**Hand-over after the visit: covered linear slide module, 50 mm stroke**

The customer hires out positioning kits to laboratories and machine builders. Units go out weekly, get driven into their ends by faulty programs, and come back with chips on them. They want 300 a year of a short, covered, motor-driven slide, supplied without motor and used horizontally. Longer strokes should follow from the same tooling.

**Performance**
- 50 mm useful stroke, 35 kg on the table, 350 N thrust.
- At least 150 mm/s at 2,000 rpm. One full step of a 200-step motor moves the table no more than 0.03 mm.
- Returns to a position within 0.03 mm.
- Survives hitting either end at 2,000 rpm with 35 kg aboard, and a 2 N m motor stalling there.

**Size, without motor**
- At most 290 long, 105 wide and 95 mm high, screw heads included. At most 2.6 kg.

**Must fit**
- NEMA 23 face: 38.1 mm pilot, four M5 on a 47.14 mm square. Bodies are 57 or 60 mm square, shafts 6.35 or 8 mm, 19 to 24 mm long.
- Their tooling plates: four M5 on 84 x 81 mm.
- Their frames: M5 in two rows 17 mm apart, with spacing along the slide that varies.
- Their controller: 24 V, normally closed PNP signals just past each end of the stroke, through one four-pin M8 plug. Cables get tugged, say 50 N.

**Between hires**
- Falling chips and dropped screws must stay off the drive.
- The hire desk changes motors with hex keys in ten minutes, with no realigning.
- Greasing must not need dismantling.

**Money and shop**
- Works cost below €220.
- We are a small laser-cutting and milling shop. One simple new tool, up to €3,000, is all we can fund, and assembly is one person at a bench.

**Design reasoning**

Directions: x across, y from the motor's mounting face, z up from the underside. Sizes are in mm.

**What the hire trade does to it**

The working load is mild: 35 kg is 343 N, and thrust is 350 N. The crash sizes the structure. A 2 N m motor stalled on a 5 mm lead screw pushes 2π × 2 × 0.9 / 0.005 = 2,260 N.

**1. A 5 mm ball screw**

At 2,000 rpm it gives 167 mm/s, and a full step is 5/200 = 0.025 mm. A 4 mm lead reaches only 133 mm/s, and a 10 mm lead steps 0.05 mm. A belt on a 40 mm circumference pulley would step 0.2 mm. Thrust of 350 N takes 350 × 0.005 / (2π × 0.9) = 0.31 N m. I buy a rolled 16 x 5 screw, since a ground one would strain the cost aim.

**2. Screw above one rail**

Side by side, a 47 wide runner and a nut flange 40 across its flats need a base about 91 wide. The table must also reach round the cover, which adds some 34 and makes 125, over the 105 limit. So the screw runs above a single size 15 rail, and the base is 61 wide.

The nut's flange overhangs the runner's end, which lets the axis sit at z 46. With the flange above the runner, the axis would rise 5 to 9, depending on how the flange is turned, and use up half or more of the height left.

Length adds up as follows: drive end 51.5, fixed block 20, buffers 16, travel 60, nut flange to housing nose 67, far block 18, far end 12.5. That is 245. A second runner, 61 long, would break the 290 limit.

A 350 N force at table height, 40 above the screw, puts 14 N m on the runner. I will confirm that against the supplier's rating.

**3. A rigid cover with the table wrapped round it**

Bellows would shed chips too, but a dropped tool tears them. I use a fixed 1 mm stainless cover, 64 wide. The carriage's 3 mm lower plate leaves through the side gap, 3 above the base walls and 2 below the cover's edges. Three 4 mm spacers a side lift a 4 mm top plate to z 86.

These plates hold about 73 cm³. In steel they would add 73 × (7.85 − 2.7) = 380 g and take my estimate of 2.3 kg to about 2.7 kg, so they are 6061-T6.

**4. An extruded base**

Milling a 239 x 61 x 64 block would turn most of 2.5 kg into chips. A 6063-T6 extrusion uses the one tool we can fund, and longer strokes are just longer cuts. Two T-slots underneath, 17 apart, take M5 hammer nuts anywhere along the frame. A slot in each side takes toe clamps or M4 square nuts.

The rail and both bearing blocks sit in seats milled in one holding, so they line up without adjustment.

**5. Ends that can be hit**

- A polyurethane ring, 28 x 19 x 8, sits on each bearing block. The nut flange meets one and a nose on the nut housing meets the other, both on the screw's axis.
- Payload energy is ½ × 35.7 × 0.167² = 0.5 J. The rotors, at about 5.5 × 10⁻⁵ kg m², add 1.2 J. I estimate that a ring gives 2 mm at 2,260 N and absorbs about 2 J. A motor still driving adds up to 2,260 × 0.002 = 4.5 J, so the peak force must be worked out from its torque at speed, and the rings resized if need be.
- Each block's four M5 hold 4 × 6 kN × 0.15 = 3.6 kN by friction, so the blocks need no dowels. Tipping, 2,260 × 36.5 = 82 N m, stays below the 24 kN × 9 = 216 N m of their clamping.
- The far block's two legs are 7 x 18 and see 2,260 × 29.5 / 756 = 88 MPa in a stall; 6061-T6 yields at about 240.

**6. Bearings that fix one end only**

Two 12 x 28 x 8 angular-contact bearings hold the screw at the motor end. I estimate that the pair carries 3.3 kN. The far 6000 bearing slides in its seat, so heat and length errors do not load the screw.

The retainer must squeeze the outer rings and never the block, so it stands 0.7 off the block. Its four M3 at 1.3 N m pull about 2.2 kN each. I estimate up to 330 MPa at its bore, which rules out S235. S355 it is for now, with little to spare, and a stall at the far end adds part of its 2,260 N. Its strength isn't shown until both are summed; if they pass 355 MPa, it needs more thickness or a stronger steel.

**7. Motor changes without realigning**

- The motor plate sits on two 3 mm pins, 47.5 apart. Their 0.02 play lets the pilot shift 0.01 + 0.02 × 39/47.5 = 0.03 either way, and the motor's pilot has another 0.05 in its 38.2 bore. A jaw coupling accepts about 0.1. That leaves 0.02 for machining errors in pins, pilot and blocks, a stack I have yet to work out.
- The motor hub is bored 8, with a slit sleeve for 6.35 shafts. A 24 long shaft stops 2.8 short of the screw.
- With its four screws out, the cover slides endways and bares a 9 mm hole over the motor hub's clamp screw.
- Each end is a laser-cut steel plate with two cheeks and a ledge, tabbed so that they locate one another. That costs less than milled ends.

**8. Signals inside, one plug outside**

Two flat inductive sensors sit on the bearing blocks, and one steel flag passes 1 above them. They trip 1 past each end of the stroke, and the buffer is 4 further on. Stopping the 1.7 J of load and rotors in those 4 mm, 5.0 rad of the screw, takes 0.34 N m.

The far lead is pressed into a groove along the left wall. The base wall is only 2 thick, too thin for the socket's M8 x 1 thread, so the socket screws into a post on the floor. No cable moves.

**9. Grease from outside**

At home position the runner's nipple lines up with a 12 mm hole in the far plate, and the nut's with one in the right wall. For this the nut is turned 22.5°. Its lowest corner then passes 0.45 above the rail.

**Making, at 300 a year**

- Base: extruded, sawn, milled, reamed, tapped. The cutter's radius sets the seats' rounded ends.
- Brackets: 3 mm S235, laser-cut and tack-welded. The pilot, pin holes and threads are cut after welding, so weld pull does not matter.
- Cover: laser-cut, two bends.
- Carriage plates: laser-cut and anodised. The lower plate's dowel holes are reamed.
- Blocks and nut housing: milled 6061-T6, with each bearing seat open to one side.
- Retainer: laser blank, milled. Collars: turned, faces ground.
- Flag and sensor brackets: 1 mm steel, laser-cut, zinc plated.
- Buffers: cut from tube. Socket post: sawn from bar, drilled, tapped.
- Bought: rail and runner, screw and nut, bearings, locknut, coupling, sensors, moulded harness, nipples, fasteners.

**Assembly, one person**

1. Press the pins into the bare base. Fit the socket post and harness, then the rail and runner.
2. On the bench, build the screw with its housing, both blocks, bearings, buffers and coupling.
3. Lower this drive in and screw the blocks down.
4. Fit the lower plate on its dowels. Press the housing's lip against the runner's reference edge and tighten the long screws.
5. Tighten the nut flange's screws from the open motor end, along scallops in the fixed block and retainer.
6. Fit sensors, plugs and flag.
7. Fit the end brackets, then the cover, spacers and top plate. Set the trip points on test before the cover goes on for good.

A sensor later comes out by its plug and two screws, with the cover off.

**Check against the brief**

| Target | Verdict |
|---|---|
| 50 mm stroke | Met; 60 between buffers |
| Longer strokes, same tooling | Met: same die, longer cuts |
| 35 kg, 350 N | To be confirmed: thrust needs only 0.31 N m, but the runner's moment rating is unchecked |
| 150 mm/s; 0.03 mm step | Met: 167 mm/s; 0.025 mm |
| Return within 0.03 mm | To be tested |
| Crash and stall | Friction and block stress hold in a stall; the crash's peak force and the retainer's stress are still to be calculated; buffers, bearings, retainer, runner and table to be tested |
| 290 x 105 x 95 | Met: 257 x 95 x 86 |
| 2.6 kg | Nominal 2.0 kg; the pieces add up to about 2.3 kg, to be weighed |
| Motor, tooling plate, frame, M8 plug | Met: 38.2 bore, M5 on 47.14; slots 17 apart; four-pin M8; the tooling plate bolts through 5.5 holes in the table, on 84 x 81 |
| 50 N cable tug | To be tested |
| Falling chips, dropped screws | Met for a straight fall: the cover overhangs the base by 1.5 a side; blown dust can enter the 8 mm side gaps |
| Motor change in ten minutes | To be timed; needs hex keys only; "no realigning" isn't shown yet |
| Greasing | Met |
| €220; tool up to €3,000 | Not costed; parts, labour and die must be priced before release; served by the rolled screw, extrusion, laser-cut brackets and catalogue parts |

Weak spots, accepted unless noted:
- The M6 end threads have 1.1 of wall toward the T-slots, and the far ones 1.0 under the far block's seat.
- The far bearing seat has 1 of metal above the arch.
- Not accepted yet: the retainer works close to yield (section 6).
- The top plate's countersinks break out through its edge.

design.py (build123d, millimetres) builds the pieces and their assembly, and ends with product, the parts list, where each made piece names the folder of its shop programs. Its other words: bodies: what moves as one, the first standing still; joins: how the copies of a body hold; joints: a tree, each at 0 in the pose drawn; flexible: thin and springy; stops: copies that meet at the end of a range; couples: gears, screws, belts and cables; cables: drawn only; order: each copy with the way it comes from, and how far; show: about six seconds of the product at work; stands: false if it is held, hung or bolted down; mounted: what a wall, door or bench holds; part_of: the larger machine; carries: the load of its use; yearly: how many are made in a year; spec: the ratings, loads, sizes and flows of such a product; drives: what moves each axis; tools: tool points with their payload; unit: two parts of one bought reducer or screw. Part 1 of 2:

FILE: design.py
"""Covered ball-screw slide U06B, 50 mm stroke. X across, Y along the travel from the motor face, Z up."""
import math

from build123d import *


LENGTH, WIDTH, HEIGHT = 245, 61, 77  # over the end plates
AXIS_Z = 46
LEAD_IN = 0.5
CLEAR = {3: 3.4, 4: 4.5, 5: 5.5, 6: 6.6}  # clearance holes
PITCH = {3: 0.5, 4: 0.7, 5: 0.8, 6: 1}
TAP_DRILL = {3: 2.5, 4: 3.3, 5: 4.2, 6: 5}
POINT = math.tan(math.radians(31))  # a 118 degree drill's cone, height over radius

# Travel
STROKE, LEAD = 50, 5
TRIP, OVERTRAVEL = 1, 5  # past each end of the useful stroke: where the sensor switches, and where the buffer is met
CARRIAGE_Y = 169
HOME_Y = 176  # the carriage's centre at the far end of the useful stroke
TRAVEL = (HOME_Y - STROKE - OVERTRAVEL - CARRIAGE_Y, HOME_Y + OVERTRAVEL - CARRIAGE_Y)

# End brackets: plate, two cheeks and a ledge, tabbed together
PLATE_T, PLATE_CHAMFER = 3, 3
PILOT_D, PILOT_CHAMFER, MOTOR_SQUARE = 38.2, 0.3, 47.14  # NEMA 23: 38.1 pilot, four M5
END_SCREW_SPAN, END_SCREW_Z = 36, 5.5
PLATE_LIFT = 0.3  # the plates end above the base's mounting face
# Two pins in the base centre the pilot on the ball screw; they enter a blind hole and a blind slot in the motor plate's back
PIN_D, PIN_L, PIN_SPAN, PIN_Z, PIN_DEPTH, PIN_DRILL = 3, 10, 47.5, 7, 8, 9.5
PIN_PRESS_D, PIN_SLIP_D, PIN_MOUTH, PIN_SLOT_L, PIN_POCKET = 2.98, 3.02, 3.6, 3.5, 2.2
SLOT_X, SLOT_Z, SLOT_W, SLOT_H = 26, 50.5, 4, 15
NOTCH_W, LEDGE_TAB_W = 14, 13
SCORE_Z, SCORE_W, SCORE_DEPTH = (48.5, 57.5), 0.2, 0.3
TAB_PLAY = 0.2
LEDGE_L, RISER_L = 18, 7
CHEEK_FOOT, CHEEK_KNEE, CHEEK_NECK = (4, 41), 63, (9, 63)  # the neck clears the motor's screws
KEY_HOLE_D = 9  # over the coupling's clamp screw; the unscrewed cover slides off it
GREASE_HOLE_D = 12  # for a push-type gun, in line with each nipple: one in the far plate, one in the right wall
NUT_WINDOW_X, NUT_WINDOW = 27.5, (3, 8)  # in the far plate: square nuts slide through it into each side slot

# Cover
COVER_L, COVER_W, COVER_T, COVER_DROP, COVER_R = 240, 64, 1, 6, 1.5
COVER_RELIEF = 1.5  # a notch at each end of the bends, beside which the top's corners are cut off
COVER_SCREW_SPAN, COVER_SCREW_Y = 23, 12.5
COVER_SLOT_L, COVER_SLOT_W = 15, 6

# Carriage plates
TABLE_W, TABLE_L, TABLE_CHAMFER = 95, 92, 3
TOP_T, SPACER_T, LOWER_T = 4, 4, 3
SPACER_W, SPACERS_A_SIDE = 11.5, 3
LOWER_Z = 67
HOLE_SPAN, PAYLOAD_PITCH, STACK_PITCH = 84, 81, 43
SINK_D, SUNK_HEAD_D, SUNK_RIM = 12, 10, 0.3  # the countersinks run out through the edge, and the DIN 7991 M5 heads lie low in them
BAY_W, BAY_L, BAY_R = 57, 25, 4  # cut out of each end of the lower plate, to pass the cheeks and the sensors
SPACER_Z = LOWER_Z + LOWER_T
TOP_Z = SPACER_Z + SPACERS_A_SIDE * SPACER_T

# Base extrusion
BASE_L = LENGTH - 2 * PLATE_T
WALL, WALL_TOP = 2, 64
FLUTE_Z, FLUTE_PITCH, FLUTES, FLUTE_W, FLUTE_DEPTH = 39.5, 2.5, 4, 1, 0.4  # fine grooves along each wall
SIDE_SLOT_Z, SIDE_SLOT = 10, (4.5, 1.5, 7.4, 2.6)  # mouth, lip, width, depth: for DIN 562 M4 square nuts or toe clamps
GROOVE_W, GROOVE_Z = 5, 6.5  # along the floor's middle; the rail bears on each side of it
FOOT_SLOT_X, FOOT_SLOT, SLOT_HAUNCH = 8.5, (6.2, 1.5, 11, 4), 1  # slot 6 of the 20 series: M4 or M5 hammer nuts drop in and bolt the slide down
FLOOR_Z, RIB_X, RIB_Z, SHELF_X, SHELF_Z = 8, 13.5, 10, 24.5, 15  # the floor rises to a rib for the screws
SKIRT_H = 4.5  # the underside is hollow below each side slot
DUCT_H, LIP_X, LIP_T, NOSE = 3, 25.2, 1.2, 0.5  # the groove along the left wall that the far sensor's lead is pressed into before the drive goes in
LIP_CUT_YS, LIP_CUT_L, LIP_CUT_D, LIP_STUB = (42, 207), 26, 12, 0.2  # its lip is milled away where the lead comes and goes
LIP_CUT_X = -WIDTH / 2 + WALL + LIP_STUB + LIP_CUT_D / 2
EDGE_R = 0.5
RAIL_Z, SEAT_Z, SEAT_W, SEAT_R = 7, 9.5, 50, 6.5  # milled seats of rail and blocks
FIT = 0.05
END_HOLES = ((PLATE_T, 1, 11, 14), (LENGTH - PLATE_T, -1, 8.5, 10))  # face, way in, tap and drill; the far ones stop short of the far block's screws

# The sensors' M8 socket, sunk behind a hole in the right wall, and its post
SOCKET_Y, SOCKET_Z, SOCKET_HOLE_D, SOCKET_SUNK = 32, 21.5, 12, 0.5
SOCKET_D, SOCKET_PITCH, SOCKET_NOSE, SOCKET_TAIL = 8, 1, 9, 9
POST_SIZE, POST_SCREW_PITCH = (6, 22, 20), 16
SOCKET_X = WIDTH / 2 - SOCKET_SUNK - SOCKET_NOSE
POST_X = SOCKET_X - POST_SIZE[0] / 2
POST_SCREWS = [(POST_X, SOCKET_Y + s * POST_SCREW_PITCH / 2) for s in (-1, 1)]

# Guide: HGR15 rail and HGW15CC runner block, its reference edge on the right
RAIL_W, RAIL_H, RAIL_L, RAIL_PITCH, RAIL_SCREWS = 15, 15, 130, 60, 3
RAIL_BORE_D, RAIL_BORE_DEPTH = 7.5, 5.3
RAIL_Y = HOME_Y - STROKE / 2
RUNNER_W, RUNNER_L, RUNNER_H, RUNNER_HOLES = 47, 61.4, 24, (38, 30)
RUNNER_STEEL_L, RUNNER_BODY_W, RUNNER_FLANGE_T, RUNNER_UNDER = 39.4, 34, 8.9, 4.3
NIPPLE_Z = 19.5

# Ball screw SFU1605 and its nut (DIN 69051 form B)
SCREW_D, GROOVE_R, BALL_CIRCLE = 16, 1.65, 16.5
NUT_D, NUT_L, FLANGE_D, FLANGE_FLATS, FLANGE_T, FLANGE_PCD = 28, 42, 48, 40, 10, 38
NUT_PORT_ANGLE = 22.5  # from the flats; the nut is turned back by as much, so that its nipple lies level, under the table
FLANGE_HOLES = (0, 45, 180, 225, 135, 315)
FLANGE_SCREWS = [angle - NUT_PORT_ANGLE for angle in FLANGE_HOLES[:4]]  # as fitted: two on each side, above and below the axis
NUT_PORT = Rot(0, 0, NUT_PORT_ANGLE) * Pos(FLANGE_D / 2 - 0.5, 0, FLANGE_T / 2) * Rot(0, 90, 0)
JOURNAL_D, END_D, COUPLING_SEAT_L, LOCK_THREAD_L, FAR_JOURNAL_L = 12, 10, 11, 12, 11  # the screw ends clear of a 24 long motor shaft
CLIP_GROOVE_D, CLIP_GROOVE_W, CLIP_T = 9.6, 1.1, 1  # DIN 471 10 x 1

# Nut housing
HOUSING_FRONT, HOUSING_BORE, BORE_DEPTH = 31.5, 28.4, 35  # the nut floats 0.2 each way, and so centres on the screw before its flange is tightened
HOUSING_TOP, HOUSING_BOTTOM = LOWER_Z - AXIS_Z, RAIL_Z + RUNNER_H - AXIS_Z
SADDLE_L, SADDLE_T, PILLAR_T = 21, 7, 9.5
HOUSING_REAR = SADDLE_L / 2 + PILLAR_T
NOSE_Y, NOSE_W, NOSE_R, NOSE_BORE = 25.5, 30, 8.5, 18  # a square nose, blended into the rear pillar, meets the far buffer
EDGE_W, EDGE_H = 2, 3  # a lip lies against the runner's reference edge, and squares the flange's seat to the rail
FLANGE_TAP, FLANGE_DRILL = 11.5, HOUSING_FRONT - RUNNER_HOLES[1] / 2  # the drill runs on into the upright holes, and leaves no skin
DOWEL_D, DOWEL_L, DOWEL_SPAN, DOWEL_DEPTH, DOWEL_DRILL = 4, 8, 20, 5.5, 6.5
DOWEL_PRESS_D, DOWEL_SLIP_D, DOWEL_MOUTH = 3.98, 4.03, 4.6  # reamed in the housing and in the lower plate; the lead-in of both

# Bearing blocks
BEARING_W, FIXED_BEARING_D, FAR_BEARING_D = 8, 28, 26
TOWER_W, FOOT_T, FOOT_SPAN = 32, 7, 41
ARCH_W, ARCH_R = 18, 6
FIXED_ROOF, FAR_ROOF = 16, 14  # of each arch, under the axis; the grease gun passes through the far one
FIXED_T, FIXED_FOOT_PITCH, FAR_T, FAR_FOOT_PITCH = 20, 10, 18, 9  # each block's four screws hold 3,600 N by friction
FAR_WALL, FAR_FLOAT = 3, 1
SHOULDER_D, RELIEF = 24, 0.5  # block and retainer bear on the outer rings only
SCALLOP_R, SCALLOP_X = 6, 14.5  # four scallops along fixed block and retainer let a straight driver reach the flange's screws
RETAINER_T, RETAINER_SQUARE, RETAINER_R, RETAINER_BORE, SPIGOT_L = 4.5, 25, 3, 18, 1.5  # it stays elastic under four M3 at 1.3 N m
RETAINER_TAP, RETAINER_DRILL, RETAINER_GAP = 8.5, 10, 0.7  # the gap lets it squeeze the outer rings at any width that ISO 492 allows a matched pair
FIXED_LEAD_IN = 0.3  # short, so that the seat still pilots the spigot
FIXED_SEAT_DEPTH = 2 * BEARING_W + SPIGOT_L - RETAINER_GAP
COLLAR_D, COLLAR_BORE, COLLAR_L, COLLAR_CHAMFER = 16, 12.03, RETAINER_T + SPIGOT_L, 0.3
LOCKNUT_AF, LOCKNUT_D, LOCKNUT_L, LOCK_SCREW_Z = 19, 25, 8, 3.5
BLOCK_BOTTOM = SEAT_Z - AXIS_Z

# Buffers: a ring of 85 Shore A polyurethane, stretched over a boss on each block
# It gives 2 under the 2,260 N of a stalled 2 N m motor, and takes 2 J by then; 35 kg and the rotor bring 1.7 J at 2,000 rpm.
BUFFER_D, BUFFER_BORE, BUFFER_L = 28, 19, 8
BOSS_D, BOSS_BORE, BOSS_L = 19.5, 17, 3

# Jaw coupling
COUPLING_D, COUPLING_L, HUB_L, MOTOR_SHAFT_D, SPIDER_BORE = 25, 30, 10, 8, 11
SLEEVE_BORE, SLEEVE_COLLAR_D, SLEEVE_COLLAR_T = 6.35, 10, 1  # for a NEMA 23 shaft of 1/4 inch; it is taken out for one of 8
CLAMP_X, CLAMP_SEAT, SLIT_W = 8.5, 3.5, 1
CLAMP_PLACE = Pos(CLAMP_X, CLAMP_SEAT, HUB_L / 2) * Rot(-90, 0, 0)

# Places along the screw, from the stops outward
FLANGE_Y = CARRIAGE_Y - HOUSING_FRONT
FIXED_FRONT_Y = FLANGE_Y - FLANGE_T + TRAVEL[0] - BUFFER_L
FIXED_BACK_Y = FIXED_FRONT_Y - FIXED_T
PAIR_Y = FIXED_BACK_Y + FIXED_SEAT_DEPTH - 2 * BEARING_W
RETAINER_Y = PAIR_Y - SPIGOT_L
THREAD_Y = PAIR_Y + 2 * BEARING_W + COLLAR_L
LOCKNUT_Y = PAIR_Y - COLLAR_L - LOCKNUT_L
SHOULDER_Y = LOCKNUT_Y - 0.5
FAR_FRONT_Y = CARRIAGE_Y + NOSE_Y + TRAVEL[1] + BUFFER_L
FAR_BEARING_Y = FAR_FRONT_Y + FAR_WALL + FAR_FLOAT
BLOCKS = ((FIXED_BACK_Y + FIXED_T / 2, FIXED_T, FIXED_FOOT_PITCH), (FAR_FRONT_Y + FAR_T / 2, FAR_T, FAR_FOOT_PITCH))
FOOT_SCREWS = [(i * FOOT_SPAN / 2, y + j * pitch / 2) for y, _, pitch in BLOCKS for j in (-1, 1) for i in (-1, 1)]
WALL_HOLES = ((SOCKET_HOLE_D, SOCKET_Y, SOCKET_Z), (GREASE_HOLE_D, HOME_Y - HOUSING_FRONT - FLANGE_T / 2, AXIS_Z))  # both nipples are greased at home
RAIL_HOLES = [(k - (RAIL_SCREWS - 1) / 2) * RAIL_PITCH for k in range(RAIL_SCREWS)]

# Sensors, their plugs and brackets, and the flag, which trips each just past one end of the useful stroke
SENSOR_L, SENSOR_W, SENSOR_H, SENSOR_HOLES = 30, 10, 6, (-10, -17)  # the holes, from the middle of its face
SWITCH_AHEAD = 3  # it switches when the flag's edge is so far short of that middle
PLUG_L, PLUG_W, PLUG_H, PLUG_IN, PLUG_KEY, PLUG_BARB = 8, 7, 3.6, 5, 1, 0.3
BRACKET_T, BRACKET_SPAN, BRACKET_SLOT_Y, BRACKET_SET, BRACKET_WEB = 1, 25, 10, 2, 2  # the trip point can be set 2 each way
BRACKET_TAP, BRACKET_DRILL = 5.3, 6.1
FIXED_BRACKET_Z, FAR_BRACKET_Z = 4.5, 7.5  # its screws, from the face of each block that looks at the carriage
BRACKET_SCREW_YS = (FIXED_FRONT_Y - FIXED_BRACKET_Z, FAR_FRONT_Y + FAR_BRACKET_Z)
LIMIT_Y, HOME_SENSOR_Y = (y - BRACKET_SLOT_Y for y in BRACKET_SCREW_YS)  # neither looks at a ledge's steel
BRACKET_Z = AXIS_Z + TOWER_W / 2
FLAG_X, FLAG_W, FLAG_T, FLAG_SCREWS, FLAG_NOTCH_D = 11, 10, 1, (-7, 7), 10  # it passes 1 above the sensors, whose assured range is 2.4
FLAG_ENDS = (LIMIT_Y + SWITCH_AHEAD - (HOME_Y - STROKE - TRIP), HOME_SENSOR_Y - SWITCH_AHEAD - (HOME_Y + TRIP))
CABLE_D = 2.9

LOW = (Align.CENTER, Align.CENTER, Align.MIN)
HIGH = (Align.CENTER, Align.CENTER, Align.MAX)
RISING = (Align.CENTER, Align.MIN)


def on_flange(angle):
    return FLANGE_PCD / 2 * math.cos(math.radians(angle)), FLANGE_PCD / 2 * math.sin(math.radians(angle))


def blind_hole(d, depth, drill_d, drill_depth):
    """What a tap or reamer leaves of a drilled hole, from z = 0 downward."""
    with BuildPart() as hole:
        Cylinder(d / 2, depth, align=HIGH)
        Cylinder(drill_d / 2, drill_depth, align=HIGH)
        with Locations((0, 0, -drill_depth)):
            Cone(0, drill_d / 2, drill_d / 2 * POINT, align=HIGH)
    return hole.part


def tapped(d, depth, drill_depth):
    return blind_hole(d, depth, TAP_DRILL[d], drill_depth)


def rims(part, d, axis, *levels):
    """The circular edges of diameter d at those levels along an axis."""
    k = "XYZ".index(axis)
    return [e for e in part.edges().filter_by(GeomType.CIRCLE) if abs(2 * e.radius - d) < 1e-3 and any(abs(tuple(e.arc_center)[k] - v) < 1e-3 for v in levels)]


# ---------------------------------------------------------------- frame


def t_slot(mouth, lip, width, depth, haunch=0):
    """A T-slot that opens at y = 0 and rises along +y."""
    with BuildSketch() as slot:
        Rectangle(mouth, lip, align=RISING)
        with Locations((0, lip)):
            Rectangle(width, depth, align=RISING)
        if haunch:
            chamfer(slot.vertices().group_by(Axis.Y)[-1], haunch)
    return slot.sketch


def base_profile():
    outer, inner, lip = WIDTH / 2, WIDTH / 2 - WALL, SHELF_Z + DUCT_H
    with BuildSketch() as profile:
        Polygon((0, 0), (SHELF_X, 0), (SHELF_X, SKIRT_H), (inner, SKIRT_H), (inner, 0), (outer, 0), (outer, WALL_TOP), (inner, WALL_TOP), (inner, SHELF_Z),
                (SHELF_X, SHELF_Z), (SHELF_X, RIB_Z), (RIB_X, RIB_Z), (RIB_X, FLOOR_Z), (GROOVE_W / 2, FLOOR_Z), (GROOVE_W / 2, GROOVE_Z), (0, GROOVE_Z), align=None)
        fillet(profile.vertices().filter_by(lambda v: v.X > 0), EDGE_R)
        with Locations((FOOT_SLOT_X, 0)):
            add(t_slot(*FOOT_SLOT, SLOT_HAUNCH), mode=Mode.SUBTRACT)
        with Locations((outer, SIDE_SLOT_Z)):
            add(t_slot(*SIDE_SLOT), rotation=90, mode=Mode.SUBTRACT)
        with Locations((outer, FLUTE_Z)), GridLocations(0, FLUTE_PITCH, 1, FLUTES):
            Polygon((0, -FLUTE_W / 2), (0, FLUTE_W / 2), (-FLUTE_DEPTH, 0), align=None, mode=Mode.SUBTRACT)
        mirror(about=Plane.YZ)
        with Locations((-LIP_X, lip)):
            RectangleRounded(outer - LIP_X - WALL / 2, LIP_T, EDGE_R, align=(Align.MAX, Align.MIN))
        with Locations((-LIP_X - NOSE - EDGE_R / 2, lip)):
            Circle(NOSE)
    return profile.sketch


def make_base():
    """Its origin lies under the motor face, so that places along it are the product's."""
    with BuildPart() as base:
        with BuildSketch(Plane.XZ.offset(-PLATE_T)):
            add(base_profile())
        extrude(amount=-BASE_L)
        with BuildSketch(Plane.XY.offset(RAIL_Z)), Locations((0, RAIL_Y)):
            RectangleRounded(RAIL_W + FIT, RAIL_L + 2 * SEAT_R, SEAT_R)
        extrude(amount=FLOOR_Z - RAIL_Z, mode=Mode.SUBTRACT)
        with BuildSketch(Plane.XY.offset(SEAT_Z)):
            for y, thick, _ in BLOCKS:
                with Locations((0, y)):
                    RectangleRounded(SEAT_W, thick + 2 * SEAT_R, SEAT_R)
        extrude(amount=SHELF_Z - SEAT_Z, mode=Mode.SUBTRACT)
        with BuildSketch(Plane.XY.offset(SHELF_Z + DUCT_H / 2)), Locations(*[(LIP_CUT_X, y) for y in LIP_CUT_YS]):
            SlotOverall(LIP_CUT_L, LIP_CUT_D, rotation=90)
        extrude(amount=DUCT_H + LIP_T, mode=Mode.SUBTRACT)
        for d, places in ((5, FOOT_SCREWS), (4, [(0, RAIL_Y + y) for y in RAIL_HOLES]), (3, POST_SCREWS)):
            with Locations(*places):
                Cylinder(d / 2, RIB_Z, align=LOW, mode=Mode.SUBTRACT)
        for y, way, tap, drill in END_HOLES:
            with Locations(*[Plane((s * END_SCREW_SPAN / 2, y, END_SCREW_Z), z_dir=(0, -way, 0)) for s in (-1, 1)]):
                add(tapped(6, tap, drill), mode=Mode.SUBTRACT)
        with Locations(*[Plane((s * PIN_SPAN / 2, PLATE_T, PIN_Z), z_dir=(0, -1, 0)) for s in (-1, 1)]):
            add(blind_hole(PIN_PRESS_D, PIN_DEPTH, PIN_D - 0.2, PIN_DRILL), mode=Mode.SUBTRACT)
        chamfer(rims(base, PIN_PRESS_D, "Y", PLATE_T), (PIN_MOUTH - PIN_PRESS_D) / 2)
        for d, y, z in WALL_HOLES:
            with Locations(Plane((WIDTH / 2, y, z), z_dir=(1, 0, 0))):
                Cylinder(d / 2, WALL, align=HIGH, mode=Mode.SUBTRACT)
    return base.part


def make_socket_post():
    """About the middle of its underside."""
    with BuildPart() as post:
        Box(*POST_SIZE, align=LOW)
        with GridLocations(0, POST_SCREW_PITCH, 1, 2):
            Hole(CLEAR[3] / 2)
        with Locations(Plane((0, 0, SOCKET_Z - RIB_Z), z_dir=(1, 0, 0))):
            Hole(SOCKET_D / 2)
    return post.part


def end_outline():
    with BuildSketch() as outline:
        with Locations((0, PLATE_LIFT)):
            Rectangle(WIDTH, HEIGHT - PLATE_LIFT, align=RISING)
        chamfer(outline.vertices().group_by(Axis.Y)[-1], PLATE_CHAMFER)
        with Locations((0, HEIGHT)), GridLocations(COVER_SCREW_SPAN, 0, 2, 1):
            Rectangle(NOTCH_W, 2 * PLATE_T, mode=Mode.SUBTRACT)
        with Locations((0, SLOT_Z)), GridLocations(2 * SLOT_X, 0, 2, 1):
            Rectangle(SLOT_W, SLOT_H, mode=Mode.SUBTRACT)
        with Locations((0, END_SCREW_Z)), GridLocations(END_SCREW_SPAN, 0, 2, 1):
            Circle(CLEAR[6] / 2, mode=Mode.SUBTRACT)
    return outline.sketch


def make_end_plate():
    with BuildPart() as plate:
        extrude(end_outline(), PLATE_T)
        with Locations((0, RAIL_Z + NIPPLE_Z)):
            Hole(GREASE_HOLE_D / 2)
        with BuildSketch(), Locations((0, SIDE_SLOT_Z)), GridLocations(2 * NUT_WINDOW_X, 0, 2, 1):
            Rectangle(*NUT_WINDOW)
        extrude(amount=PLATE_T, mode=Mode.SUBTRACT)
    return plate.part


def make_motor_plate():
    with BuildPart() as plate:
        extrude(end_outline(), PLATE_T)
        with Locations((0, AXIS_Z)):
            Hole(PILOT_D / 2)
            with GridLocations(MOTOR_SQUARE, MOTOR_SQUARE, 2, 2):
                Hole(5 / 2)
        chamfer(rims(plate, PILOT_D, "Z", PLATE_T), PILOT_CHAMFER)
        with BuildSketch(Plane.XY.offset(PLATE_T)), Locations(*[(-WIDTH / 2, z) for z in SCORE_Z]):
            Rectangle(WIDTH / 2 - SLOT_X - SLOT_W / 2, SCORE_W, align=(Align.MIN, Align.CENTER))
        extrude(amount=-SCORE_DEPTH, mode=Mode.SUBTRACT)
        with BuildSketch():
            with Locations((-PIN_SPAN / 2, PIN_Z)):
                Circle(PIN_SLIP_D / 2)
            with Locations((PIN_SPAN / 2, PIN_Z)):
                SlotOverall(PIN_SLOT_L, PIN_SLIP_D)
        extrude(amount=PIN_POCKET, mode=Mode.SUBTRACT)
    return plate.part


def make_cheek():
    """X runs inward from the end plate's inner face, Y is the height."""
    low, high, under = SLOT_Z - (SLOT_H - TAB_PLAY) / 2, SLOT_Z + (SLOT_H - TAB_PLAY) / 2, HEIGHT - PLATE_T
    with BuildPart() as cheek:
        with BuildSketch():
            Polygon((-PLATE_T, low), (0, low), (0, CHEEK_FOOT[1]), CHEEK_FOOT, (LEDGE_L, CHEEK_KNEE), (LEDGE_L, HEIGHT), (LEDGE_L - RISER_L, HEIGHT),
                    (LEDGE_L - RISER_L, under), (CHEEK_NECK[0], under), CHEEK_NECK, (0, CHEEK_NECK[1]), (0, high), (-PLATE_T, high), align=None)
        extrude(amount=PLATE_T)
    return cheek.part


def make_ledge():
    """Y runs inward from the end plate's outer face."""
    with BuildPart() as ledge:
        with BuildSketch():
            with Locations((0, PLATE_T)):
                Rectangle(2 * SLOT_X + PLATE_T, LEDGE_L, align=RISING)
            with GridLocations(COVER_SCREW_SPAN, 0, 2, 1):
                Rectangle(LEDGE_TAB_W, PLATE_T, align=RISING)
            with Locations((0, PLATE_T + LEDGE_L)), GridLocations(2 * SLOT_X, 0, 2, 1):
                Rectangle(PLATE_T + TAB_PLAY, 2 * RISER_L + TAB_PLAY, mode=Mode.SUBTRACT)
        extrude(amount=PLATE_T)
        with Locations((0, COVER_SCREW_Y)):
            Hole(KEY_HOLE_D / 2)
            with GridLocations(COVER_SCREW_SPAN, 0, 2, 1):
                Hole(5 / 2)
    return ledge.part


def make_cover():
    bend = COVER_R + COVER_T
    with BuildPart() as cover:
        with BuildSketch(Plane.XZ) as section:
            with Locations((0, COVER_T - COVER_DROP)):
                Rectangle(COVER_W, COVER_DROP, align=RISING)
                Rectangle(COVER_W - 2 * COVER_T, COVER_DROP - COVER_T, align=RISING, mode=Mode.SUBTRACT)
            fillet(section.vertices().filter_by(lambda v: abs(v.Y) < 1e-6), COVER_R)
            fillet(section.vertices().group_by(Axis.Y)[-1], bend)
        extrude(amount=COVER_L / 2, both=True)
        with BuildSketch(), GridLocations(COVER_SCREW_SPAN, LENGTH - 2 * COVER_SCREW_Y, 2, 2):
            SlotOverall(COVER_SLOT_L, COVER_SLOT_W, rotation=90)
        extrude(amount=COVER_T, mode=Mode.SUBTRACT)
        with Locations((0, 0, COVER_T)), GridLocations(COVER_W - bend, COVER_L, 2, 2):
            Box(bend, 2 * COVER_RELIEF, bend, align=HIGH, mode=Mode.SUBTRACT)
        with BuildSketch(), GridLocations(COVER_W - 2 * bend, COVER_L, 2, 2):
            RegularPolygon(COVER_RELIEF, 4)
        extrude(amount=COVER_T, mode=Mode.SUBTRACT)
    return cover.part


def scallops():
    """In line with the flange's screws, about the screw's axis."""
    with BuildSketch() as cuts:
        with GridLocations(2 * (SCALLOP_X + SCALLOP_R), 2 * abs(on_flange(FLANGE_SCREWS[0])[1]), 2, 2):
            Circle(SCALLOP_R)
    return cuts.sketch


def block_outline(roof, scalloped=False):
    """Both bearing blocks, about the screw's axis: a tower on two feet, arched over the rail."""
    with BuildSketch() as outline:
        with Locations((0, BLOCK_BOTTOM)):
            Rectangle(TOWER_W, TOWER_W / 2 - BLOCK_BOTTOM, align=RISING)
            Rectangle(SEAT_W - FIT, FOOT_T, align=RISING)
            RectangleRounded(ARCH_W, 2 * (-roof - BLOCK_BOTTOM), ARCH_R, mode=Mode.SUBTRACT)
        chamfer(outline.vertices().filter_by(lambda v: abs(v.X) > FOOT_SPAN / 2 and v.Y < BLOCK_BOTTOM + 1e-6), LEAD_IN)
        if scalloped:
            add(scallops(), mode=Mode.SUBTRACT)
    return outline.sketch


def upright(x, y, z):
    return Plane((x, y, z), z_dir=(0, 1, 0))


def block_body(outline, thick, foot_pitch, seat_d, seat_depth, bracket_z, seat_lead_in=LEAD_IN):
    """What both bearing blocks have: the buffer's boss, a bearing seat from the back, the feet's holes, and two threads on top for a sensor's bracket."""
    with BuildPart() as body:
        extrude(outline, thick)
        Cylinder(BOSS_D / 2, BOSS_L, align=HIGH)
        chamfer(rims(body, BOSS_D, "Z", -BOSS_L), LEAD_IN)
        Hole(BOSS_BORE / 2)
        with Locations((0, 0, thick)):
            Cylinder(seat_d / 2, seat_depth, align=HIGH, mode=Mode.SUBTRACT)
        chamfer(rims(body, seat_d, "Z", thick), seat_lead_in)
        with Locations(upright(0, BLOCK_BOTTOM, thick / 2)), GridLocations(foot_pitch, FOOT_SPAN, 2, 2):
            Cylinder(CLEAR[5] / 2, FOOT_T, align=LOW, mode=Mode.SUBTRACT)
        with Locations(*[upright(s * BRACKET_SPAN / 2, TOWER_W / 2, bracket_z) for s in (-1, 1)]):
            add(tapped(3, BRACKET_TAP, BRACKET_DRILL), mode=Mode.SUBTRACT)
    return body.part


def make_fixed_block():
    """Z runs from the face that looks at the carriage toward the motor."""
    body = block_body(block_outline(FIXED_ROOF, scalloped=True), FIXED_T, FIXED_FOOT_PITCH, FIXED_BEARING_D, FIXED_SEAT_DEPTH, FIXED_BRACKET_Z, FIXED_LEAD_IN)
    with BuildPart() as block:
        add(body)
        with Locations((0, 0, FIXED_T)):
            Cylinder(SHOULDER_D / 2, FIXED_SEAT_DEPTH + RELIEF, align=HIGH, mode=Mode.SUBTRACT)
            with GridLocations(RETAINER_SQUARE, RETAINER_SQUARE, 2, 2):
                add(tapped(3, RETAINER_TAP, RETAINER_DRILL), mode=Mode.SUBTRACT)
    return block.part


def make_far_block():
    """Z runs from the face that looks at the carriage toward the far end. The bearing floats in its seat."""
    return block_body(block_outline(FAR_ROOF), FAR_T, FAR_FOOT_PITCH, FAR_BEARING_D, FAR_T - FAR_WALL, FAR_BRACKET_Z)


def make_buffer():
    with BuildPart() as buffer:
        Cylinder(BUFFER_D / 2, BUFFER_L, align=LOW)
        Hole(BUFFER_BORE / 2)
    return buffer.part


def retainer_outline():
    with BuildSketch() as outline:
        RectangleRounded(TOWER_W, TOWER_W, RETAINER_R)
        add(scallops(), mode=Mode.SUBTRACT)
        Circle(RETAINER_BORE / 2, mode=Mode.SUBTRACT)
    return outline.sketch


def make_retainer():
    with BuildPart() as retainer:
        extrude(retainer_outline(), -RETAINER_T)
        Cylinder((FIXED_BEARING_D - FIT) / 2, SPIGOT_L, align=LOW)
        chamfer(rims(retainer, FIXED_BEARING_D - FIT, "Z", SPIGOT_L), COLLAR_CHAMFER)
        Hole(RETAINER_BORE / 2)
        with Locations((0, 0, SPIGOT_L)):
            Cylinder(SHOULDER_D / 2, RELIEF, align=HIGH, mode=Mode.SUBTRACT)
        with GridLocations(RETAINER_SQUARE, RETAINER_SQUARE, 2, 2):
            Hole(CLEAR[3] / 2)
    return retainer.part


def make_collar():
    with BuildPart() as collar:
        Cylinder(COLLAR_D / 2, COLLAR_L, align=LOW)
        Hole(COLLAR_BORE / 2)
        chamfer(collar.edges().filter_by(GeomType.CIRCLE), COLLAR_CHAMFER)
    return collar.part


def make_sensor_bracket():
    """The sensor lies across it at the origin, on two flush studs; the slots set its trip point."""
    slot = CLEAR[3] + 2 * BRACKET_SET
    with BuildPart() as bracket:
        with BuildSketch():
            with Locations((0, -SENSOR_W / 2)):
                RectangleRounded(TOWER_W, SENSOR_W / 2 + BRACKET_SLOT_Y + slot / 2 + BRACKET_WEB, 1.5, align=RISING)
            with Locations((0, BRACKET_SLOT_Y)), GridLocations(BRACKET_SPAN, 0, 2, 1):
                SlotOverall(slot, CLEAR[3], rotation=90, mode=Mode.SUBTRACT)
        extrude(amount=BRACKET_T)
        with Locations(*[(FLAG_X + x, 0) for x in SENSOR_HOLES]):
            Hole(3 / 2)
    return bracket.part


# ---------------------------------------------------------------- carriage


def table_outline():
    """What the plates of the stack share: the outline, the payload's M5 holes and the stack's own."""
    with BuildSketch() as outline:
        Rectangle(TABLE_W, TABLE_L)
        chamfer(outline.vertices(), TABLE_CHAMFER)
        for pitch in (PAYLOAD_PITCH, STACK_PITCH):
            with GridLocations(HOLE_SPAN, pitch, 2, 2):
                Circle(CLEAR[5] / 2, mode=Mode.SUBTRACT)
    return outline.sketch


def make_top_plate():
    with BuildPart() as plate:
        extrude(table_outline(), TOP_T)
        with Locations((0, 0, TOP_T)), GridLocations(HOLE_SPAN, STACK_PITCH, 2, 2):
            CounterSinkHole(CLEAR[5] / 2, SINK_D / 2, counter_sink_angle=90)
    return plate.part


def make_spacer():
    """Its origin is the table's centre."""
    with BuildPart() as spacer:
        with BuildSketch():
            add(table_outline())
            split(bisect_by=Plane.YZ.offset(TABLE_W / 2 - SPACER_W))
        extrude(amount=SPACER_T)
    return spacer.part


def make_lower_plate():
    with BuildPart() as plate:
        with BuildSketch():
            add(table_outline())
            with GridLocations(0, TABLE_L, 1, 2):
                RectangleRounded(BAY_W, 2 * BAY_L, BAY_R, mode=Mode.SUBTRACT)
        extrude(amount=LOWER_T)
        with GridLocations(*RUNNER_HOLES, 2, 2):
            Hole(CLEAR[5] / 2)
        with Locations((0, RUNNER_HOLES[1] / 2)), GridLocations(DOWEL_SPAN, 0, 2, 1):
            Hole(DOWEL_SLIP_D / 2)
        chamfer(rims(plate, DOWEL_SLIP_D, "Z", 0), (DOWEL_MOUTH - DOWEL_SLIP_D) / 2)
        with Locations(*[(FLAG_X, y) for y in FLAG_SCREWS]):
            Hole(3 / 2)
    return plate.part


def housing_plan():
    """The nut housing from above, with its lip and nose."""
    with BuildSketch() as plan:
        with Locations((-RUNNER_W / 2, -HOUSING_FRONT)):
            Rectangle(RUNNER_W + EDGE_W, HOUSING_FRONT + NOSE_Y, align=(Align.MIN, Align.MIN))
        with Locations((0, HOUSING_REAR)), GridLocations(2 * NOSE_W, 0, 2, 1):
            RectangleRounded(NOSE_W, NOSE_W, NOSE_R, align=RISING, mode=Mode.SUBTRACT)
    return plan.sketch


def make_nut_housing():
    """About the screw's axis at the carriage's centre: two pillars on a saddle, a lip along the runner, and a nose for the far buffer."""
    side, lip, saddle = RUNNER_W / 2, HOUSING_BOTTOM - EDGE_H, HOUSING_BOTTOM + SADDLE_T
    with BuildPart() as housing:
        with BuildSketch(Plane.XY.offset(lip)):
            add(housing_plan())
        extrude(amount=HOUSING_TOP - lip)
        with BuildSketch(Plane.XZ):
            Polygon((-side, HOUSING_BOTTOM), (side, HOUSING_BOTTOM), (side, lip + LEAD_IN), (side + LEAD_IN, lip), (side + EDGE_W, lip),
                    (side + EDGE_W, saddle), (side, saddle), (side, HOUSING_TOP), (-side, HOUSING_TOP), align=None)
        extrude(amount=HOUSING_FRONT, both=True, mode=Mode.INTERSECT)
        with Locations((0, HOUSING_REAR, NOSE_W / 2)):
            Box(RUNNER_W, NOSE_Y, HOUSING_TOP, align=(Align.CENTER, Align.MIN, Align.MIN), mode=Mode.SUBTRACT)
        with Locations((0, 0, saddle)):
            Box(RUNNER_W, SADDLE_L, HOUSING_TOP - HOUSING_BOTTOM, align=LOW, mode=Mode.SUBTRACT)
        with Locations(Plane.XZ.offset(HOUSING_FRONT)):
            Hole(NOSE_BORE / 2)
            Cylinder(HOUSING_BORE / 2, BORE_DEPTH, align=HIGH, mode=Mode.SUBTRACT)
            with Locations(*[on_flange(angle) for angle in FLANGE_SCREWS]):
                add(tapped(5, FLANGE_TAP, FLANGE_DRILL), mode=Mode.SUBTRACT)
        chamfer(rims(housing, HOUSING_BORE, "Y", -HOUSING_FRONT), LEAD_IN)
        with GridLocations(*RUNNER_HOLES, 2, 2):
            Hole(CLEAR[5] / 2)
        with Locations((0, RUNNER_HOLES[1] / 2, HOUSING_TOP)), GridLocations(DOWEL_SPAN, 0, 2, 1):
            add(blind_hole(DOWEL_PRESS_D, DOWEL_DEPTH, DOWEL_D - 0.2, DOWEL_DRILL), mode=Mode.SUBTRACT)
        chamfer(rims(housing, DOWEL_PRESS_D, "Z", HOUSING_TOP), (DOWEL_MOUTH - DOWEL_PRESS_D) / 2)
    return housing.part


def make_flag():
    """Notched round the heads of the housing's screws."""
    with BuildPart() as flag:
        with BuildSketch():
            with Locations((0, FLAG_ENDS[0])):
                RectangleRounded(FLAG_W, FLAG_ENDS[1] - FLAG_ENDS[0], 1, align=RISING)
            with Locations((RUNNER_HOLES[0] / 2 - FLAG_X, 0)), GridLocations(0, RUNNER_HOLES[1], 1, 2):
                Circle(FLAG_NOTCH_D / 2, mode=Mode.SUBTRACT)
        extrude(amount=FLAG_T)
        with Locations(*[(0, y) for y in FLAG_SCREWS]):
            Hole(CLEAR[3] / 2)
    return flag.part


# ---------------------------------------------------------------- bought units


def rail_section(play=0.0):
    half, waist = RAIL_W / 2, RAIL_W / 2 - 2.5
    with BuildSketch() as section:
        Polygon((0, 0), (half - 0.3, 0), (half, 0.3), (half, 3.5), (waist, 6), (waist, 8.5), (half, 11), (half, RAIL_H - 2), (half - 2, RAIL_H), (0, RAIL_H), align=None)
        mirror(about=Plane.YZ)
        if play:
            offset(amount=play, kind=Kind.INTERSECTION)
    return section.sketch


def make_rail():
    with BuildPart() as rail:
        with BuildSketch(Plane.XZ):
            add(rail_section())
        extrude(amount=RAIL_L / 2, both=True)
        with Locations(*[(0, y, RAIL_H) for y in RAIL_HOLES]):
            CounterBoreHole(CLEAR[4] / 2, RAIL_BORE_D / 2, RAIL_BORE_DEPTH)
    return rail.part


def make_runner():
    with BuildPart() as runner:
        with Locations((0, 0, RUNNER_UNDER)):
            Box(RUNNER_BODY_W - 0.5, RUNNER_L, RUNNER_H - RUNNER_UNDER - 0.5, align=LOW)  # return caps and wipers
            Box(RUNNER_BODY_W, RUNNER_STEEL_L, RUNNER_H - RUNNER_UNDER, align=LOW)
        with Locations((0, 0, RUNNER_H)):
            Box(RUNNER_W, RUNNER_STEEL_L, RUNNER_FLANGE_T, align=HIGH)
            with GridLocations(*RUNNER_HOLES, 2, 2):
                Hole(5 / 2)
        with BuildSketch(Plane.XZ):
            add(rail_section(0.03))
        extrude(amount=RUNNER_L / 2, both=True, mode=Mode.SUBTRACT)
        with Locations(upright(0, RUNNER_L / 2, NIPPLE_Z)):
            Cylinder(4 / 2, 6, align=HIGH, mode=Mode.SUBTRACT)
    return runner.part


def make_ball_screw():
    """Z runs along the product's Y, from the start of the ball track."""
    track, fixed_end = FAR_BEARING_Y - THREAD_Y, THREAD_Y - SHOULDER_Y
    with BuildPart() as turn:
        with BuildSketch(Plane.XZ), Locations((BALL_CIRCLE / 2, 0)):
            Circle(GROOVE_R)
        sweep(path=Helix(LEAD, LEAD, BALL_CIRCLE / 2, mode=Mode.PRIVATE), is_frenet=True)
    with BuildPart() as screw:
        Cylinder(SCREW_D / 2, track, rotation=(0, 0, 90), align=LOW)
        for k in range(-1, math.ceil(track / LEAD) + 1):
            with Locations((0, 0, k * LEAD)):
                add(turn.part, mode=Mode.SUBTRACT, clean=False)
        with BuildSketch(Plane.XZ):
            end, c = -fixed_end - COUPLING_SEAT_L, LEAD_IN
            Polygon((0, end), (END_D / 2 - c, end), (END_D / 2, end + c), (END_D / 2, -fixed_end), (JOURNAL_D / 2 - c, -fixed_end),
                    (JOURNAL_D / 2, c - fixed_end), (JOURNAL_D / 2, 0), (0, 0), align=None)
            groove, end = track + BEARING_W, track + FAR_JOURNAL_L
            Polygon((0, track), (END_D / 2, track), (END_D / 2, groove), (CLIP_GROOVE_D / 2, groove), (CLIP_GROOVE_D / 2, groove + CLIP_GROOVE_W),
                    (END_D / 2, groove + CLIP_GROOVE_W), (END_D / 2, end - c), (END_D / 2 - c, end), (0, end), align=None)
        revolve(axis=Axis.Z)
    return screw.part


def make_ball_nut():
    """The flange's seat lies at z = 0, the body below it. Its balls and wipers are left out"""
    with BuildPart() as nut:
        with BuildSketch():
            Circle(FLANGE_D / 2)
            Rectangle(FLANGE_D + 1, FLANGE_FLATS, mode=Mode.INTERSECT)
        extrude(amount=FLANGE_T)
        Cylinder(NUT_D / 2, NUT_L - FLANGE_T, align=HIGH)
        chamfer(rims(nut, NUT_D, "Z", FLANGE_T - NUT_L), LEAD_IN)
        Hole(SCREW_D / 2 + 0.1)
        with Locations(*[on_flange(angle) for angle in FLANGE_HOLES]):
            Hole(CLEAR[5] / 2)
        with Locations(NUT_PORT):
            Cylinder(7.5 / 2, 2, align=LOW, mode=Mode.SUBTRACT)
            Cylinder(6 / 2, 7, align=HIGH, mode=Mode.SUBTRACT)
    return nut.part


def make_inner_ring(bore, outside):
    with BuildPart() as ring:
        Cylinder((bore + 0.32 * (outside - bore)) / 2, BEARING_W, align=LOW)
        Hole(bore / 2)
        chamfer(rims(ring, bore, "Z", 0, BEARING_W), 0.3)
    return ring.part


def make_outer_ring(bore, outside):
    """One ring with its balls and seals, which stand back from the faces"""
    with BuildPart() as ring:
        Cylinder(outside / 2, BEARING_W, align=LOW)
        chamfer(ring.edges().filter_by(GeomType.CIRCLE), 0.3)
        Hole((bore + 0.32 * (outside - bore)) / 2 + 0.05)
        with Locations((0, 0, 0), (0, 0, BEARING_W)):
            Cylinder(outside / 2 - 2.2, 0.8, mode=Mode.SUBTRACT)
    return ring.part


def make_locknut():
    with BuildPart() as nut:
        with BuildSketch():
            Rectangle(LOCKNUT_AF, LOCKNUT_AF)
            Circle(LOCKNUT_D / 2, mode=Mode.INTERSECT)
        extrude(amount=LOCKNUT_L - 1)
        Cylinder(COLLAR_D / 2 + 0.5, LOCKNUT_L, align=LOW)
        Hole(JOURNAL_D / 2)
        with Locations(upright(0, 0, LOCK_SCREW_Z)):
            Cylinder(3 / 2, LOCKNUT_AF, align=LOW, mode=Mode.SUBTRACT)
    return nut.part


def make_circlip():
    with BuildPart() as clip:
        with BuildSketch():
            with Locations((0, -0.4)):
                Circle(CLIP_GROOVE_D / 2 + 1.4)
            with Locations((0, 6.3)), GridLocations(4, 0, 2, 1):
                Circle(1.6)
                Circle(0.75, mode=Mode.SUBTRACT)
            Circle(CLIP_GROOVE_D / 2, mode=Mode.SUBTRACT)
            Rectangle(1, END_D, align=RISING, mode=Mode.SUBTRACT)
        extrude(amount=CLIP_T)
    return clip.part


def sectors(count, turned):
    """Ring sectors of 45 degrees: the coupling's jaws, or the gaps between the spider's lobes."""
    reach = COUPLING_D * math.tan(math.radians(22.5))
    with BuildSketch() as shape:
        with PolarLocations(0, count, start_angle=turned):
            Polygon((1e-3, 0), (COUPLING_D, -reach), (COUPLING_D, reach), align=None)
        Circle(COUPLING_D / 2, mode=Mode.INTERSECT)
        Circle(SPIDER_BORE / 2 + 1.5, mode=Mode.SUBTRACT)
    return shape.sketch


def make_hub(bore):
    """A slit clamp hub with two jaws; its back lies at z = 0."""
    with BuildPart() as hub:
        Cylinder(COUPLING_D / 2, HUB_L, align=LOW)
        with BuildSketch(Plane.XY.offset(HUB_L)):
            add(sectors(2, 90))
        extrude(amount=COUPLING_L - 2 * HUB_L - 0.5)
        Hole(bore / 2)
        chamfer(rims(hub, bore, "Z", 0), LEAD_IN)
        Box(COUPLING_D / 2, SLIT_W, HUB_L, align=(Align.MIN, Align.CENTER, Align.MIN), mode=Mode.SUBTRACT)
        with Locations(CLAMP_PLACE):
            Cylinder(5.8 / 2, COUPLING_D, align=LOW, mode=Mode.SUBTRACT)
            Cylinder(CLEAR[3] / 2, CLAMP_SEAT, align=HIGH, mode=Mode.SUBTRACT)
            Cylinder(3 / 2, COUPLING_D, align=HIGH, mode=Mode.SUBTRACT)
    return hub.part


def make_spider():
    with BuildPart() as spider:
        with BuildSketch():
            Circle(COUPLING_D / 2)
            add(sectors(4, 0), mode=Mode.SUBTRACT)
            Circle(SPIDER_BORE / 2, mode=Mode.SUBTRACT)
        extrude(amount=COUPLING_L - 2 * HUB_L)
    return spider.part


def make_reducing_sleeve():
    """Slit like the hub that squeezes it; its collar's seat lies at z = 0."""
    with BuildPart() as sleeve:
        Cylinder(MOTOR_SHAFT_D / 2, HUB_L, align=LOW)
        Cylinder(SLEEVE_COLLAR_D / 2, SLEEVE_COLLAR_T, align=HIGH)
        Hole(SLEEVE_BORE / 2)
        chamfer(rims(sleeve, SLEEVE_BORE, "Z", -SLEEVE_COLLAR_T), LEAD_IN)
        Box(SLEEVE_COLLAR_D, SLIT_W, 2 * HUB_L, align=(Align.MIN, Align.CENTER, Align.CENTER), mode=Mode.SUBTRACT)
    return sleeve.part


def make_sensor_plug():
    """It goes in along +X, up to the origin. A rib on one side keys it, and a barb on top latches; its contacts are left out"""
    with BuildPart() as plug:
        Box(PLUG_L, PLUG_W, PLUG_H, align=(Align.MAX, Align.CENTER, Align.CENTER))
        with Locations((0, PLUG_W / 2, 0)):
            Box(PLUG_L, PLUG_KEY, PLUG_KEY, align=(Align.MAX, Align.CENTER, Align.CENTER))
        with BuildSketch(Plane.XZ), Locations((-PLUG_IN / 2, PLUG_H / 2)):
            Polygon((-PLUG_BARB, 0), (4 * PLUG_BARB, 0), (0, PLUG_BARB), align=None)
        extrude(amount=PLUG_KEY, both=True)
    return plug.part


def make_sensor():
    """Its face looks up, over the origin; its socket opens toward -X."""
    plug = make_sensor_plug()
    with BuildPart() as sensor:
        with Locations((SENSOR_W / 2, 0, 0)):
            Box(SENSOR_L, SENSOR_W, SENSOR_H, align=(Align.MAX, Align.CENTER, Align.MIN))
        fillet(sensor.edges().filter_by(Axis.Z), 1)
        with Locations(*[(x, 0) for x in SENSOR_HOLES]):
            Hole(3.2 / 2)
        with Locations((0, 0, SENSOR_H)):
            Cylinder(3.5, 0.1, align=HIGH, mode=Mode.SUBTRACT)
        with Locations((SENSOR_W / 2 - SENSOR_L + PLUG_IN, 0, SENSOR_H / 2)):
            add(plug, mode=Mode.SUBTRACT)
    return sensor.part


def make_socket():
    """IEC 61076-2-104 M8, four pins, keyed by their uneven places. It goes through its post from behind; its collar's seat lies at z = 0."""
    face = POST_SIZE[0] + SOCKET_NOSE
    with BuildPart() as socket:
        with BuildSketch():
            RegularPolygon(5, 6, major_radius=False)
        extrude(amount=-2)
        Cylinder(SOCKET_D / 2, face, align=LOW)
        Cylinder(SOCKET_D / 2, SOCKET_TAIL, align=HIGH)  # moulded over both leads
        with BuildSketch(Plane.XY.offset(face)):
            Circle(2.9)
            with Locations((-1.7, -0.5), (1.7, -0.5), (-1.1, 1.45), (1.1, 1.45)):
                Circle(0.5, mode=Mode.SUBTRACT)
        extrude(amount=-6, mode=Mode.SUBTRACT)
    return socket.part


def make_flush_nipple(d):
    """The funnel type: a pointed nozzle is pressed into it."""
    with BuildPart() as nipple:
        with BuildSketch():
            RegularPolygon((d + 1) / 2, 6, major_radius=False)
        extrude(amount=3)
        Cylinder(d / 2, d / 2 + 2, align=HIGH)
        with Locations((0, 0, 3)):
            Cone(0.7, 2.2, 1.5, align=HIGH, mode=Mode.SUBTRACT)
    return nipple.part


# ---------------------------------------------------------------- standard fasteners

CAP_HEAD = {3: (5.5, 2.5), 4: (7, 3), 5: (8.5, 4), 6: (10, 5)}  # ISO 4762: head, key
BUTTON_HEAD = {3: (5.7, 1.65, 2), 5: (9.5, 2.75, 3)}  # ISO 7380: head, height, key
STACK_SCREW_L, STACK_NUT_H = 25, 4.7  # through the whole stack, into nuts under the table


def socket_screw(d, length, head, key, depth):
    """head: its outline, from the shank to the top's rim."""
    top, tip = head[-1][1], 0.12 * d
    with BuildPart() as screw:
        with BuildSketch(Plane.XZ):
            Polygon((0, -length), (d / 2 - tip, -length), (d / 2, tip - length), *head, (0, top), align=None)
        revolve(axis=Axis.Z)
        with BuildSketch(Plane.XY.offset(top)):
            RegularPolygon(key / 2, 6, major_radius=False)
        extrude(amount=-depth, mode=Mode.SUBTRACT)
    return screw.part


def make_cap_screw(d, length):
    head, key = CAP_HEAD[d]
    return socket_screw(d, length, [(d / 2, 0), (head / 2, 0), (head / 2, 0.9 * d), (head / 2 - 0.1 * d, d)], key, 0.55 * d)


def make_sunk_screw(length):
    """DIN 7991 M5; the cone of its head ends at z = 0."""
    return socket_screw(5, length - SUNK_RIM, [(5 / 2, (5 - SUNK_HEAD_D) / 2), (SUNK_HEAD_D / 2, 0), (SUNK_HEAD_D / 2, SUNK_RIM)], 3, 2.2)


def make_set_screw(d, length):
    return socket_screw(d, length, [(d / 2, 0)], d / 2, 0.4 * d)


def make_button_screw(d, length):
    head, height, key = BUTTON_HEAD[d]
    with BuildPart() as screw:
        with BuildSketch(Plane.XZ):
            with BuildLine():
                Polyline((0.8 * key, height), (0, height), (0, -length), (0.38 * d, -length), (d / 2, 0.12 * d - length), (d / 2, 0), (head / 2, 0), (head / 2, 0.15 * height))
                RadiusArc((head / 2, 0.15 * height), (0.8 * key, height), -0.6 * head)
            make_face()
        revolve(axis=Axis.Z)
        with BuildSketch(Plane.XY.offset(height)):
            RegularPolygon(key / 2, 6, major_radius=False)
        extrude(amount=-0.65 * height, mode=Mode.SUBTRACT)
    return screw.part


def make_hex_nut():
    """ISO 4032 M5."""
    with BuildPart() as nut:
        Cylinder(9.3 / 2, STACK_NUT_H, align=LOW)
        chamfer(nut.edges().filter_by(GeomType.CIRCLE), 0.6)
        with BuildSketch():
            RegularPolygon(8 / 2, 6, major_radius=False)
        extrude(amount=STACK_NUT_H, mode=Mode.INTERSECT)
        Hole(5 / 2)
    return nut.part


def make_nylon_nut():
    with BuildPart() as nut:
        with BuildSketch():
            RegularPolygon(5.5 / 2, 6, major_radius=False)
        extrude(amount=2.4)
        with Locations((0, 0, 2.4)):
            Cone(2.6, 2.2, 1.6, align=LOW)
        Hole(3 / 2)
    return nut.part

def make_stud(length):
    with BuildPart() as stud:
        Cylinder(3 / 2, length, align=LOW)
        chamfer(rims(stud, 3, "Z", length), 0.36)
    return stud.part


def make_dowel(d, length):
    with BuildPart() as dowel:
        Cylinder(d / 2, length, align=LOW)
        chamfer(dowel.edges().filter_by(GeomType.CIRCLE), d / 10)
    return dowel.part


# ---------------------------------------------------------------- assembly


def grid(across, along):
    return [(i * across / 2, j * along / 2) for j in (-1, 1) for i in (-1, 1)]


def to_motor(y):
    """On the screw's axis, with Z toward the motor and Y up."""
    return Location((0, y, AXIS_Z), (90, 0, 0))


def to_far(y):
    """On the screw's axis, with Z toward the far end and Y up."""
    return Pos(0, y, AXIS_Z) * Rot(0, 0, 180) * Rot(90, 0, 0)


SIDES = (-1, 1)
NEAR, FAR = Location(), Location((0, LENGTH, 0), (0, 0, 180))
ENDS = (NEAR, FAR)
STANDING = Location((0, PLATE_T, 0), (90, 0, 0))
TABLE = Pos(0, CARRIAGE_Y, 0)
NUT = to_motor(FLANGE_Y) * Rot(0, 0, -NUT_PORT_ANGLE)
HUBS = (to_motor(SHOULDER_Y), to_far(SHOULDER_Y - COUPLING_L) * Rot(0, 0, 90))
SENSOR_Z = BRACKET_Z + BRACKET_T
SENSOR_YS = (LIMIT_Y, HOME_SENSOR_Y)
PLUG_X, PLUG_Z = FLAG_X + SENSOR_W / 2 - SENSOR_L + PLUG_IN, SENSOR_Z + SENSOR_H / 2
STUDS = [(FLAG_X + x, y) for y in SENSOR_YS for x in SENSOR_HOLES]

if __name__ == "__main__":
    cheek, ledge, spacer, collar, bracket, sensor = make_cheek(), make_ledge(), make_spacer(), make_collar(), make_sensor_bracket(), make_sensor()
    pair_inner, pair_outer = make_inner_ring(JOURNAL_D, FIXED_BEARING_D), make_outer_ring(JOURNAL_D, FIXED_BEARING_D)
    m3x10, m3x12, m3x25, m4x16 = (make_cap_screw(*size) for size in ((3, 10), (3, 12), (3, 25), (4, 16)))
    m5x14, m5x20, m5x45, m6x10, m6x12 = (make_cap_screw(*size) for size in ((5, 14), (5, 20), (5, 45), (6, 10), (6, 12)))
    button_3x5, button_5x6, sunk_screw = make_button_screw(3, 5), make_button_screw(5, 6), make_sunk_screw(STACK_SCREW_L)
    hex_nut, nylon_nut, stud, dowel, pin = make_hex_nut(), make_nylon_nut(), make_stud(12), make_dowel(DOWEL_D, DOWEL_L), make_dowel(PIN_D, PIN_L)
    buffer, plug = make_buffer(), make_sensor_plug()
    assembly = Compound(children=[
        Location() * make_base(),  # Base-1
        NEAR * STANDING * make_motor_plate(),  # Motor plate-1
        FAR * STANDING * make_end_plate(),  # End plate-1
        *[end * Plane.YZ.offset(s * SLOT_X - PLATE_T / 2).location * Pos(PLATE_T, 0, 0) * cheek for end in ENDS for s in SIDES],  # Cheek
        *[end * Pos(0, 0, HEIGHT - PLATE_T) * ledge for end in ENDS],  # Ledge
        *[Location((s * PIN_SPAN / 2, PLATE_T + PIN_DEPTH, PIN_Z), (90, 0, 0)) * pin for s in SIDES],  # Pilot pin
        *[NEAR * Location((s * END_SCREW_SPAN / 2, 0, END_SCREW_Z), (90, 0, 0)) * m6x12 for s in SIDES],  # End screw
        *[FAR * Location((s * END_SCREW_SPAN / 2, 0, END_SCREW_Z), (90, 0, 0)) * m6x10 for s in SIDES],  # Far end screw
        Pos(0, LENGTH / 2, HEIGHT) * make_cover(),  # Cover-1
        *[end * Pos(s * COVER_SCREW_SPAN / 2, COVER_SCREW_Y, HEIGHT + COVER_T) * button_5x6 for end in ENDS for s in SIDES],  # Cover screw
        Pos(0, RAIL_Y, RAIL_Z) * make_rail(),  # Rail-1
        *[Pos(0, RAIL_Y + y, RAIL_Z + RAIL_H - RAIL_BORE_DEPTH) * m4x16 for y in RAIL_HOLES],  # Rail screw
        to_motor(FIXED_FRONT_Y) * make_fixed_block(),  # Fixed block-1
        to_far(FAR_FRONT_Y) * make_far_block(),  # Far block-1
        *[place * buffer for place in (to_far(FIXED_FRONT_Y), to_motor(FAR_FRONT_Y))],  # Buffer
        *[Pos(x, y, SEAT_Z + FOOT_T) * m5x14 for x, y in FOOT_SCREWS],  # Block screw
        to_far(RETAINER_Y) * make_retainer(),  # Retainer-1
        *[to_motor(RETAINER_Y - RETAINER_T) * Pos(x, z) * m3x12 for x, z in grid(RETAINER_SQUARE, RETAINER_SQUARE)],  # Retainer screw
        *[to_far(PAIR_Y + k * BEARING_W) * pair_outer for k in range(2)],  # Fixed bearing outer
        *[to_far(PAIR_Y + k * BEARING_W) * pair_inner for k in range(2)],  # Fixed bearing inner
        to_far(FAR_BEARING_Y) * make_outer_ring(END_D, FAR_BEARING_D),  # Far bearing outer-1
        to_far(FAR_BEARING_Y) * make_inner_ring(END_D, FAR_BEARING_D),  # Far bearing inner-1
        to_far(THREAD_Y) * make_ball_screw(),  # Ball screw-1
        *[to_far(y) * collar for y in (THREAD_Y - COLLAR_L, PAIR_Y - COLLAR_L)],  # Collar
        to_far(LOCKNUT_Y) * make_locknut(),  # Locknut-1
        Pos(0, LOCKNUT_Y + LOCK_SCREW_Z, AXIS_Z + JOURNAL_D / 2 + 3) * make_set_screw(3, 3),  # Lock screw-1
        to_far(FAR_BEARING_Y + BEARING_W) * make_circlip(),  # Circlip-1
        HUBS[0] * make_hub(END_D),  # Screw hub-1
        HUBS[1] * make_hub(MOTOR_SHAFT_D),  # Motor hub-1
        HUBS[1] * make_reducing_sleeve(),  # Reducing sleeve-1
        to_motor(SHOULDER_Y - HUB_L) * make_spider(),  # Spider-1
        *[hub * CLAMP_PLACE * m3x10 for hub in HUBS],  # Clamp screw
        TABLE * Pos(0, 0, RAIL_Z) * make_runner(),  # Runner block-1
        TABLE * Location((0, RUNNER_L / 2, RAIL_Z + NIPPLE_Z), (-90, 0, 0)) * make_flush_nipple(4),  # Runner nipple-1
        NUT * make_ball_nut(),  # Ball nut-1
        NUT * NUT_PORT * make_flush_nipple(6),  # Nut nipple-1
        *[to_motor(FLANGE_Y - FLANGE_T) * Pos(*on_flange(angle)) * m5x20 for angle in FLANGE_SCREWS],  # Flange screw
        TABLE * Pos(0, 0, AXIS_Z) * make_nut_housing(),  # Nut housing-1
        *[TABLE * Pos(s * DOWEL_SPAN / 2, RUNNER_HOLES[1] / 2, LOWER_Z - DOWEL_DEPTH) * dowel for s in SIDES],  # Dowel
        TABLE * Pos(0, 0, LOWER_Z) * make_lower_plate(),  # Lower plate-1
        *[TABLE * Pos(x, y, SPACER_Z) * m5x45 for x, y in grid(*RUNNER_HOLES)],  # Housing screw
        *[TABLE * Location((0, 0, SPACER_Z + k * SPACER_T), (0, 0, turn)) * spacer for k in range(SPACERS_A_SIDE) for turn in (0, 180)],  # Spacer
        TABLE * Pos(0, 0, TOP_Z) * make_top_plate(),  # Top plate-1
        *[TABLE * Pos(x, y, TOP_Z + TOP_T - (SINK_D - SUNK_HEAD_D) / 2) * sunk_screw for x, y in grid(HOLE_SPAN, STACK_PITCH)],  # Stack screw
        *[TABLE * Pos(x, y, LOWER_Z - STACK_NUT_H) * Rot(0, 0, 30) * hex_nut for x, y in grid(HOLE_SPAN, STACK_PITCH)],  # Stack nut
        TABLE * Pos(FLAG_X, 0, SPACER_Z) * make_flag(),  # Flag-1
        *[TABLE * Pos(FLAG_X, y, SPACER_Z + FLAG_T) * button_3x5 for y in FLAG_SCREWS],  # Flag screw
        *[Pos(0, y, BRACKET_Z) * bracket for y in SENSOR_YS],  # Sensor bracket
        *[Pos(s * BRACKET_SPAN / 2, y, SENSOR_Z) * button_3x5 for y in BRACKET_SCREW_YS for s in SIDES],  # Bracket screw
        *[Pos(x, y, BRACKET_Z) * stud for x, y in STUDS],  # Sensor stud
        *[Pos(FLAG_X, y, SENSOR_Z) * sensor for y in SENSOR_YS],  # Sensor
        *[Pos(PLUG_X, y, PLUG_Z) * plug for y in SENSOR_YS],  # Sensor plug
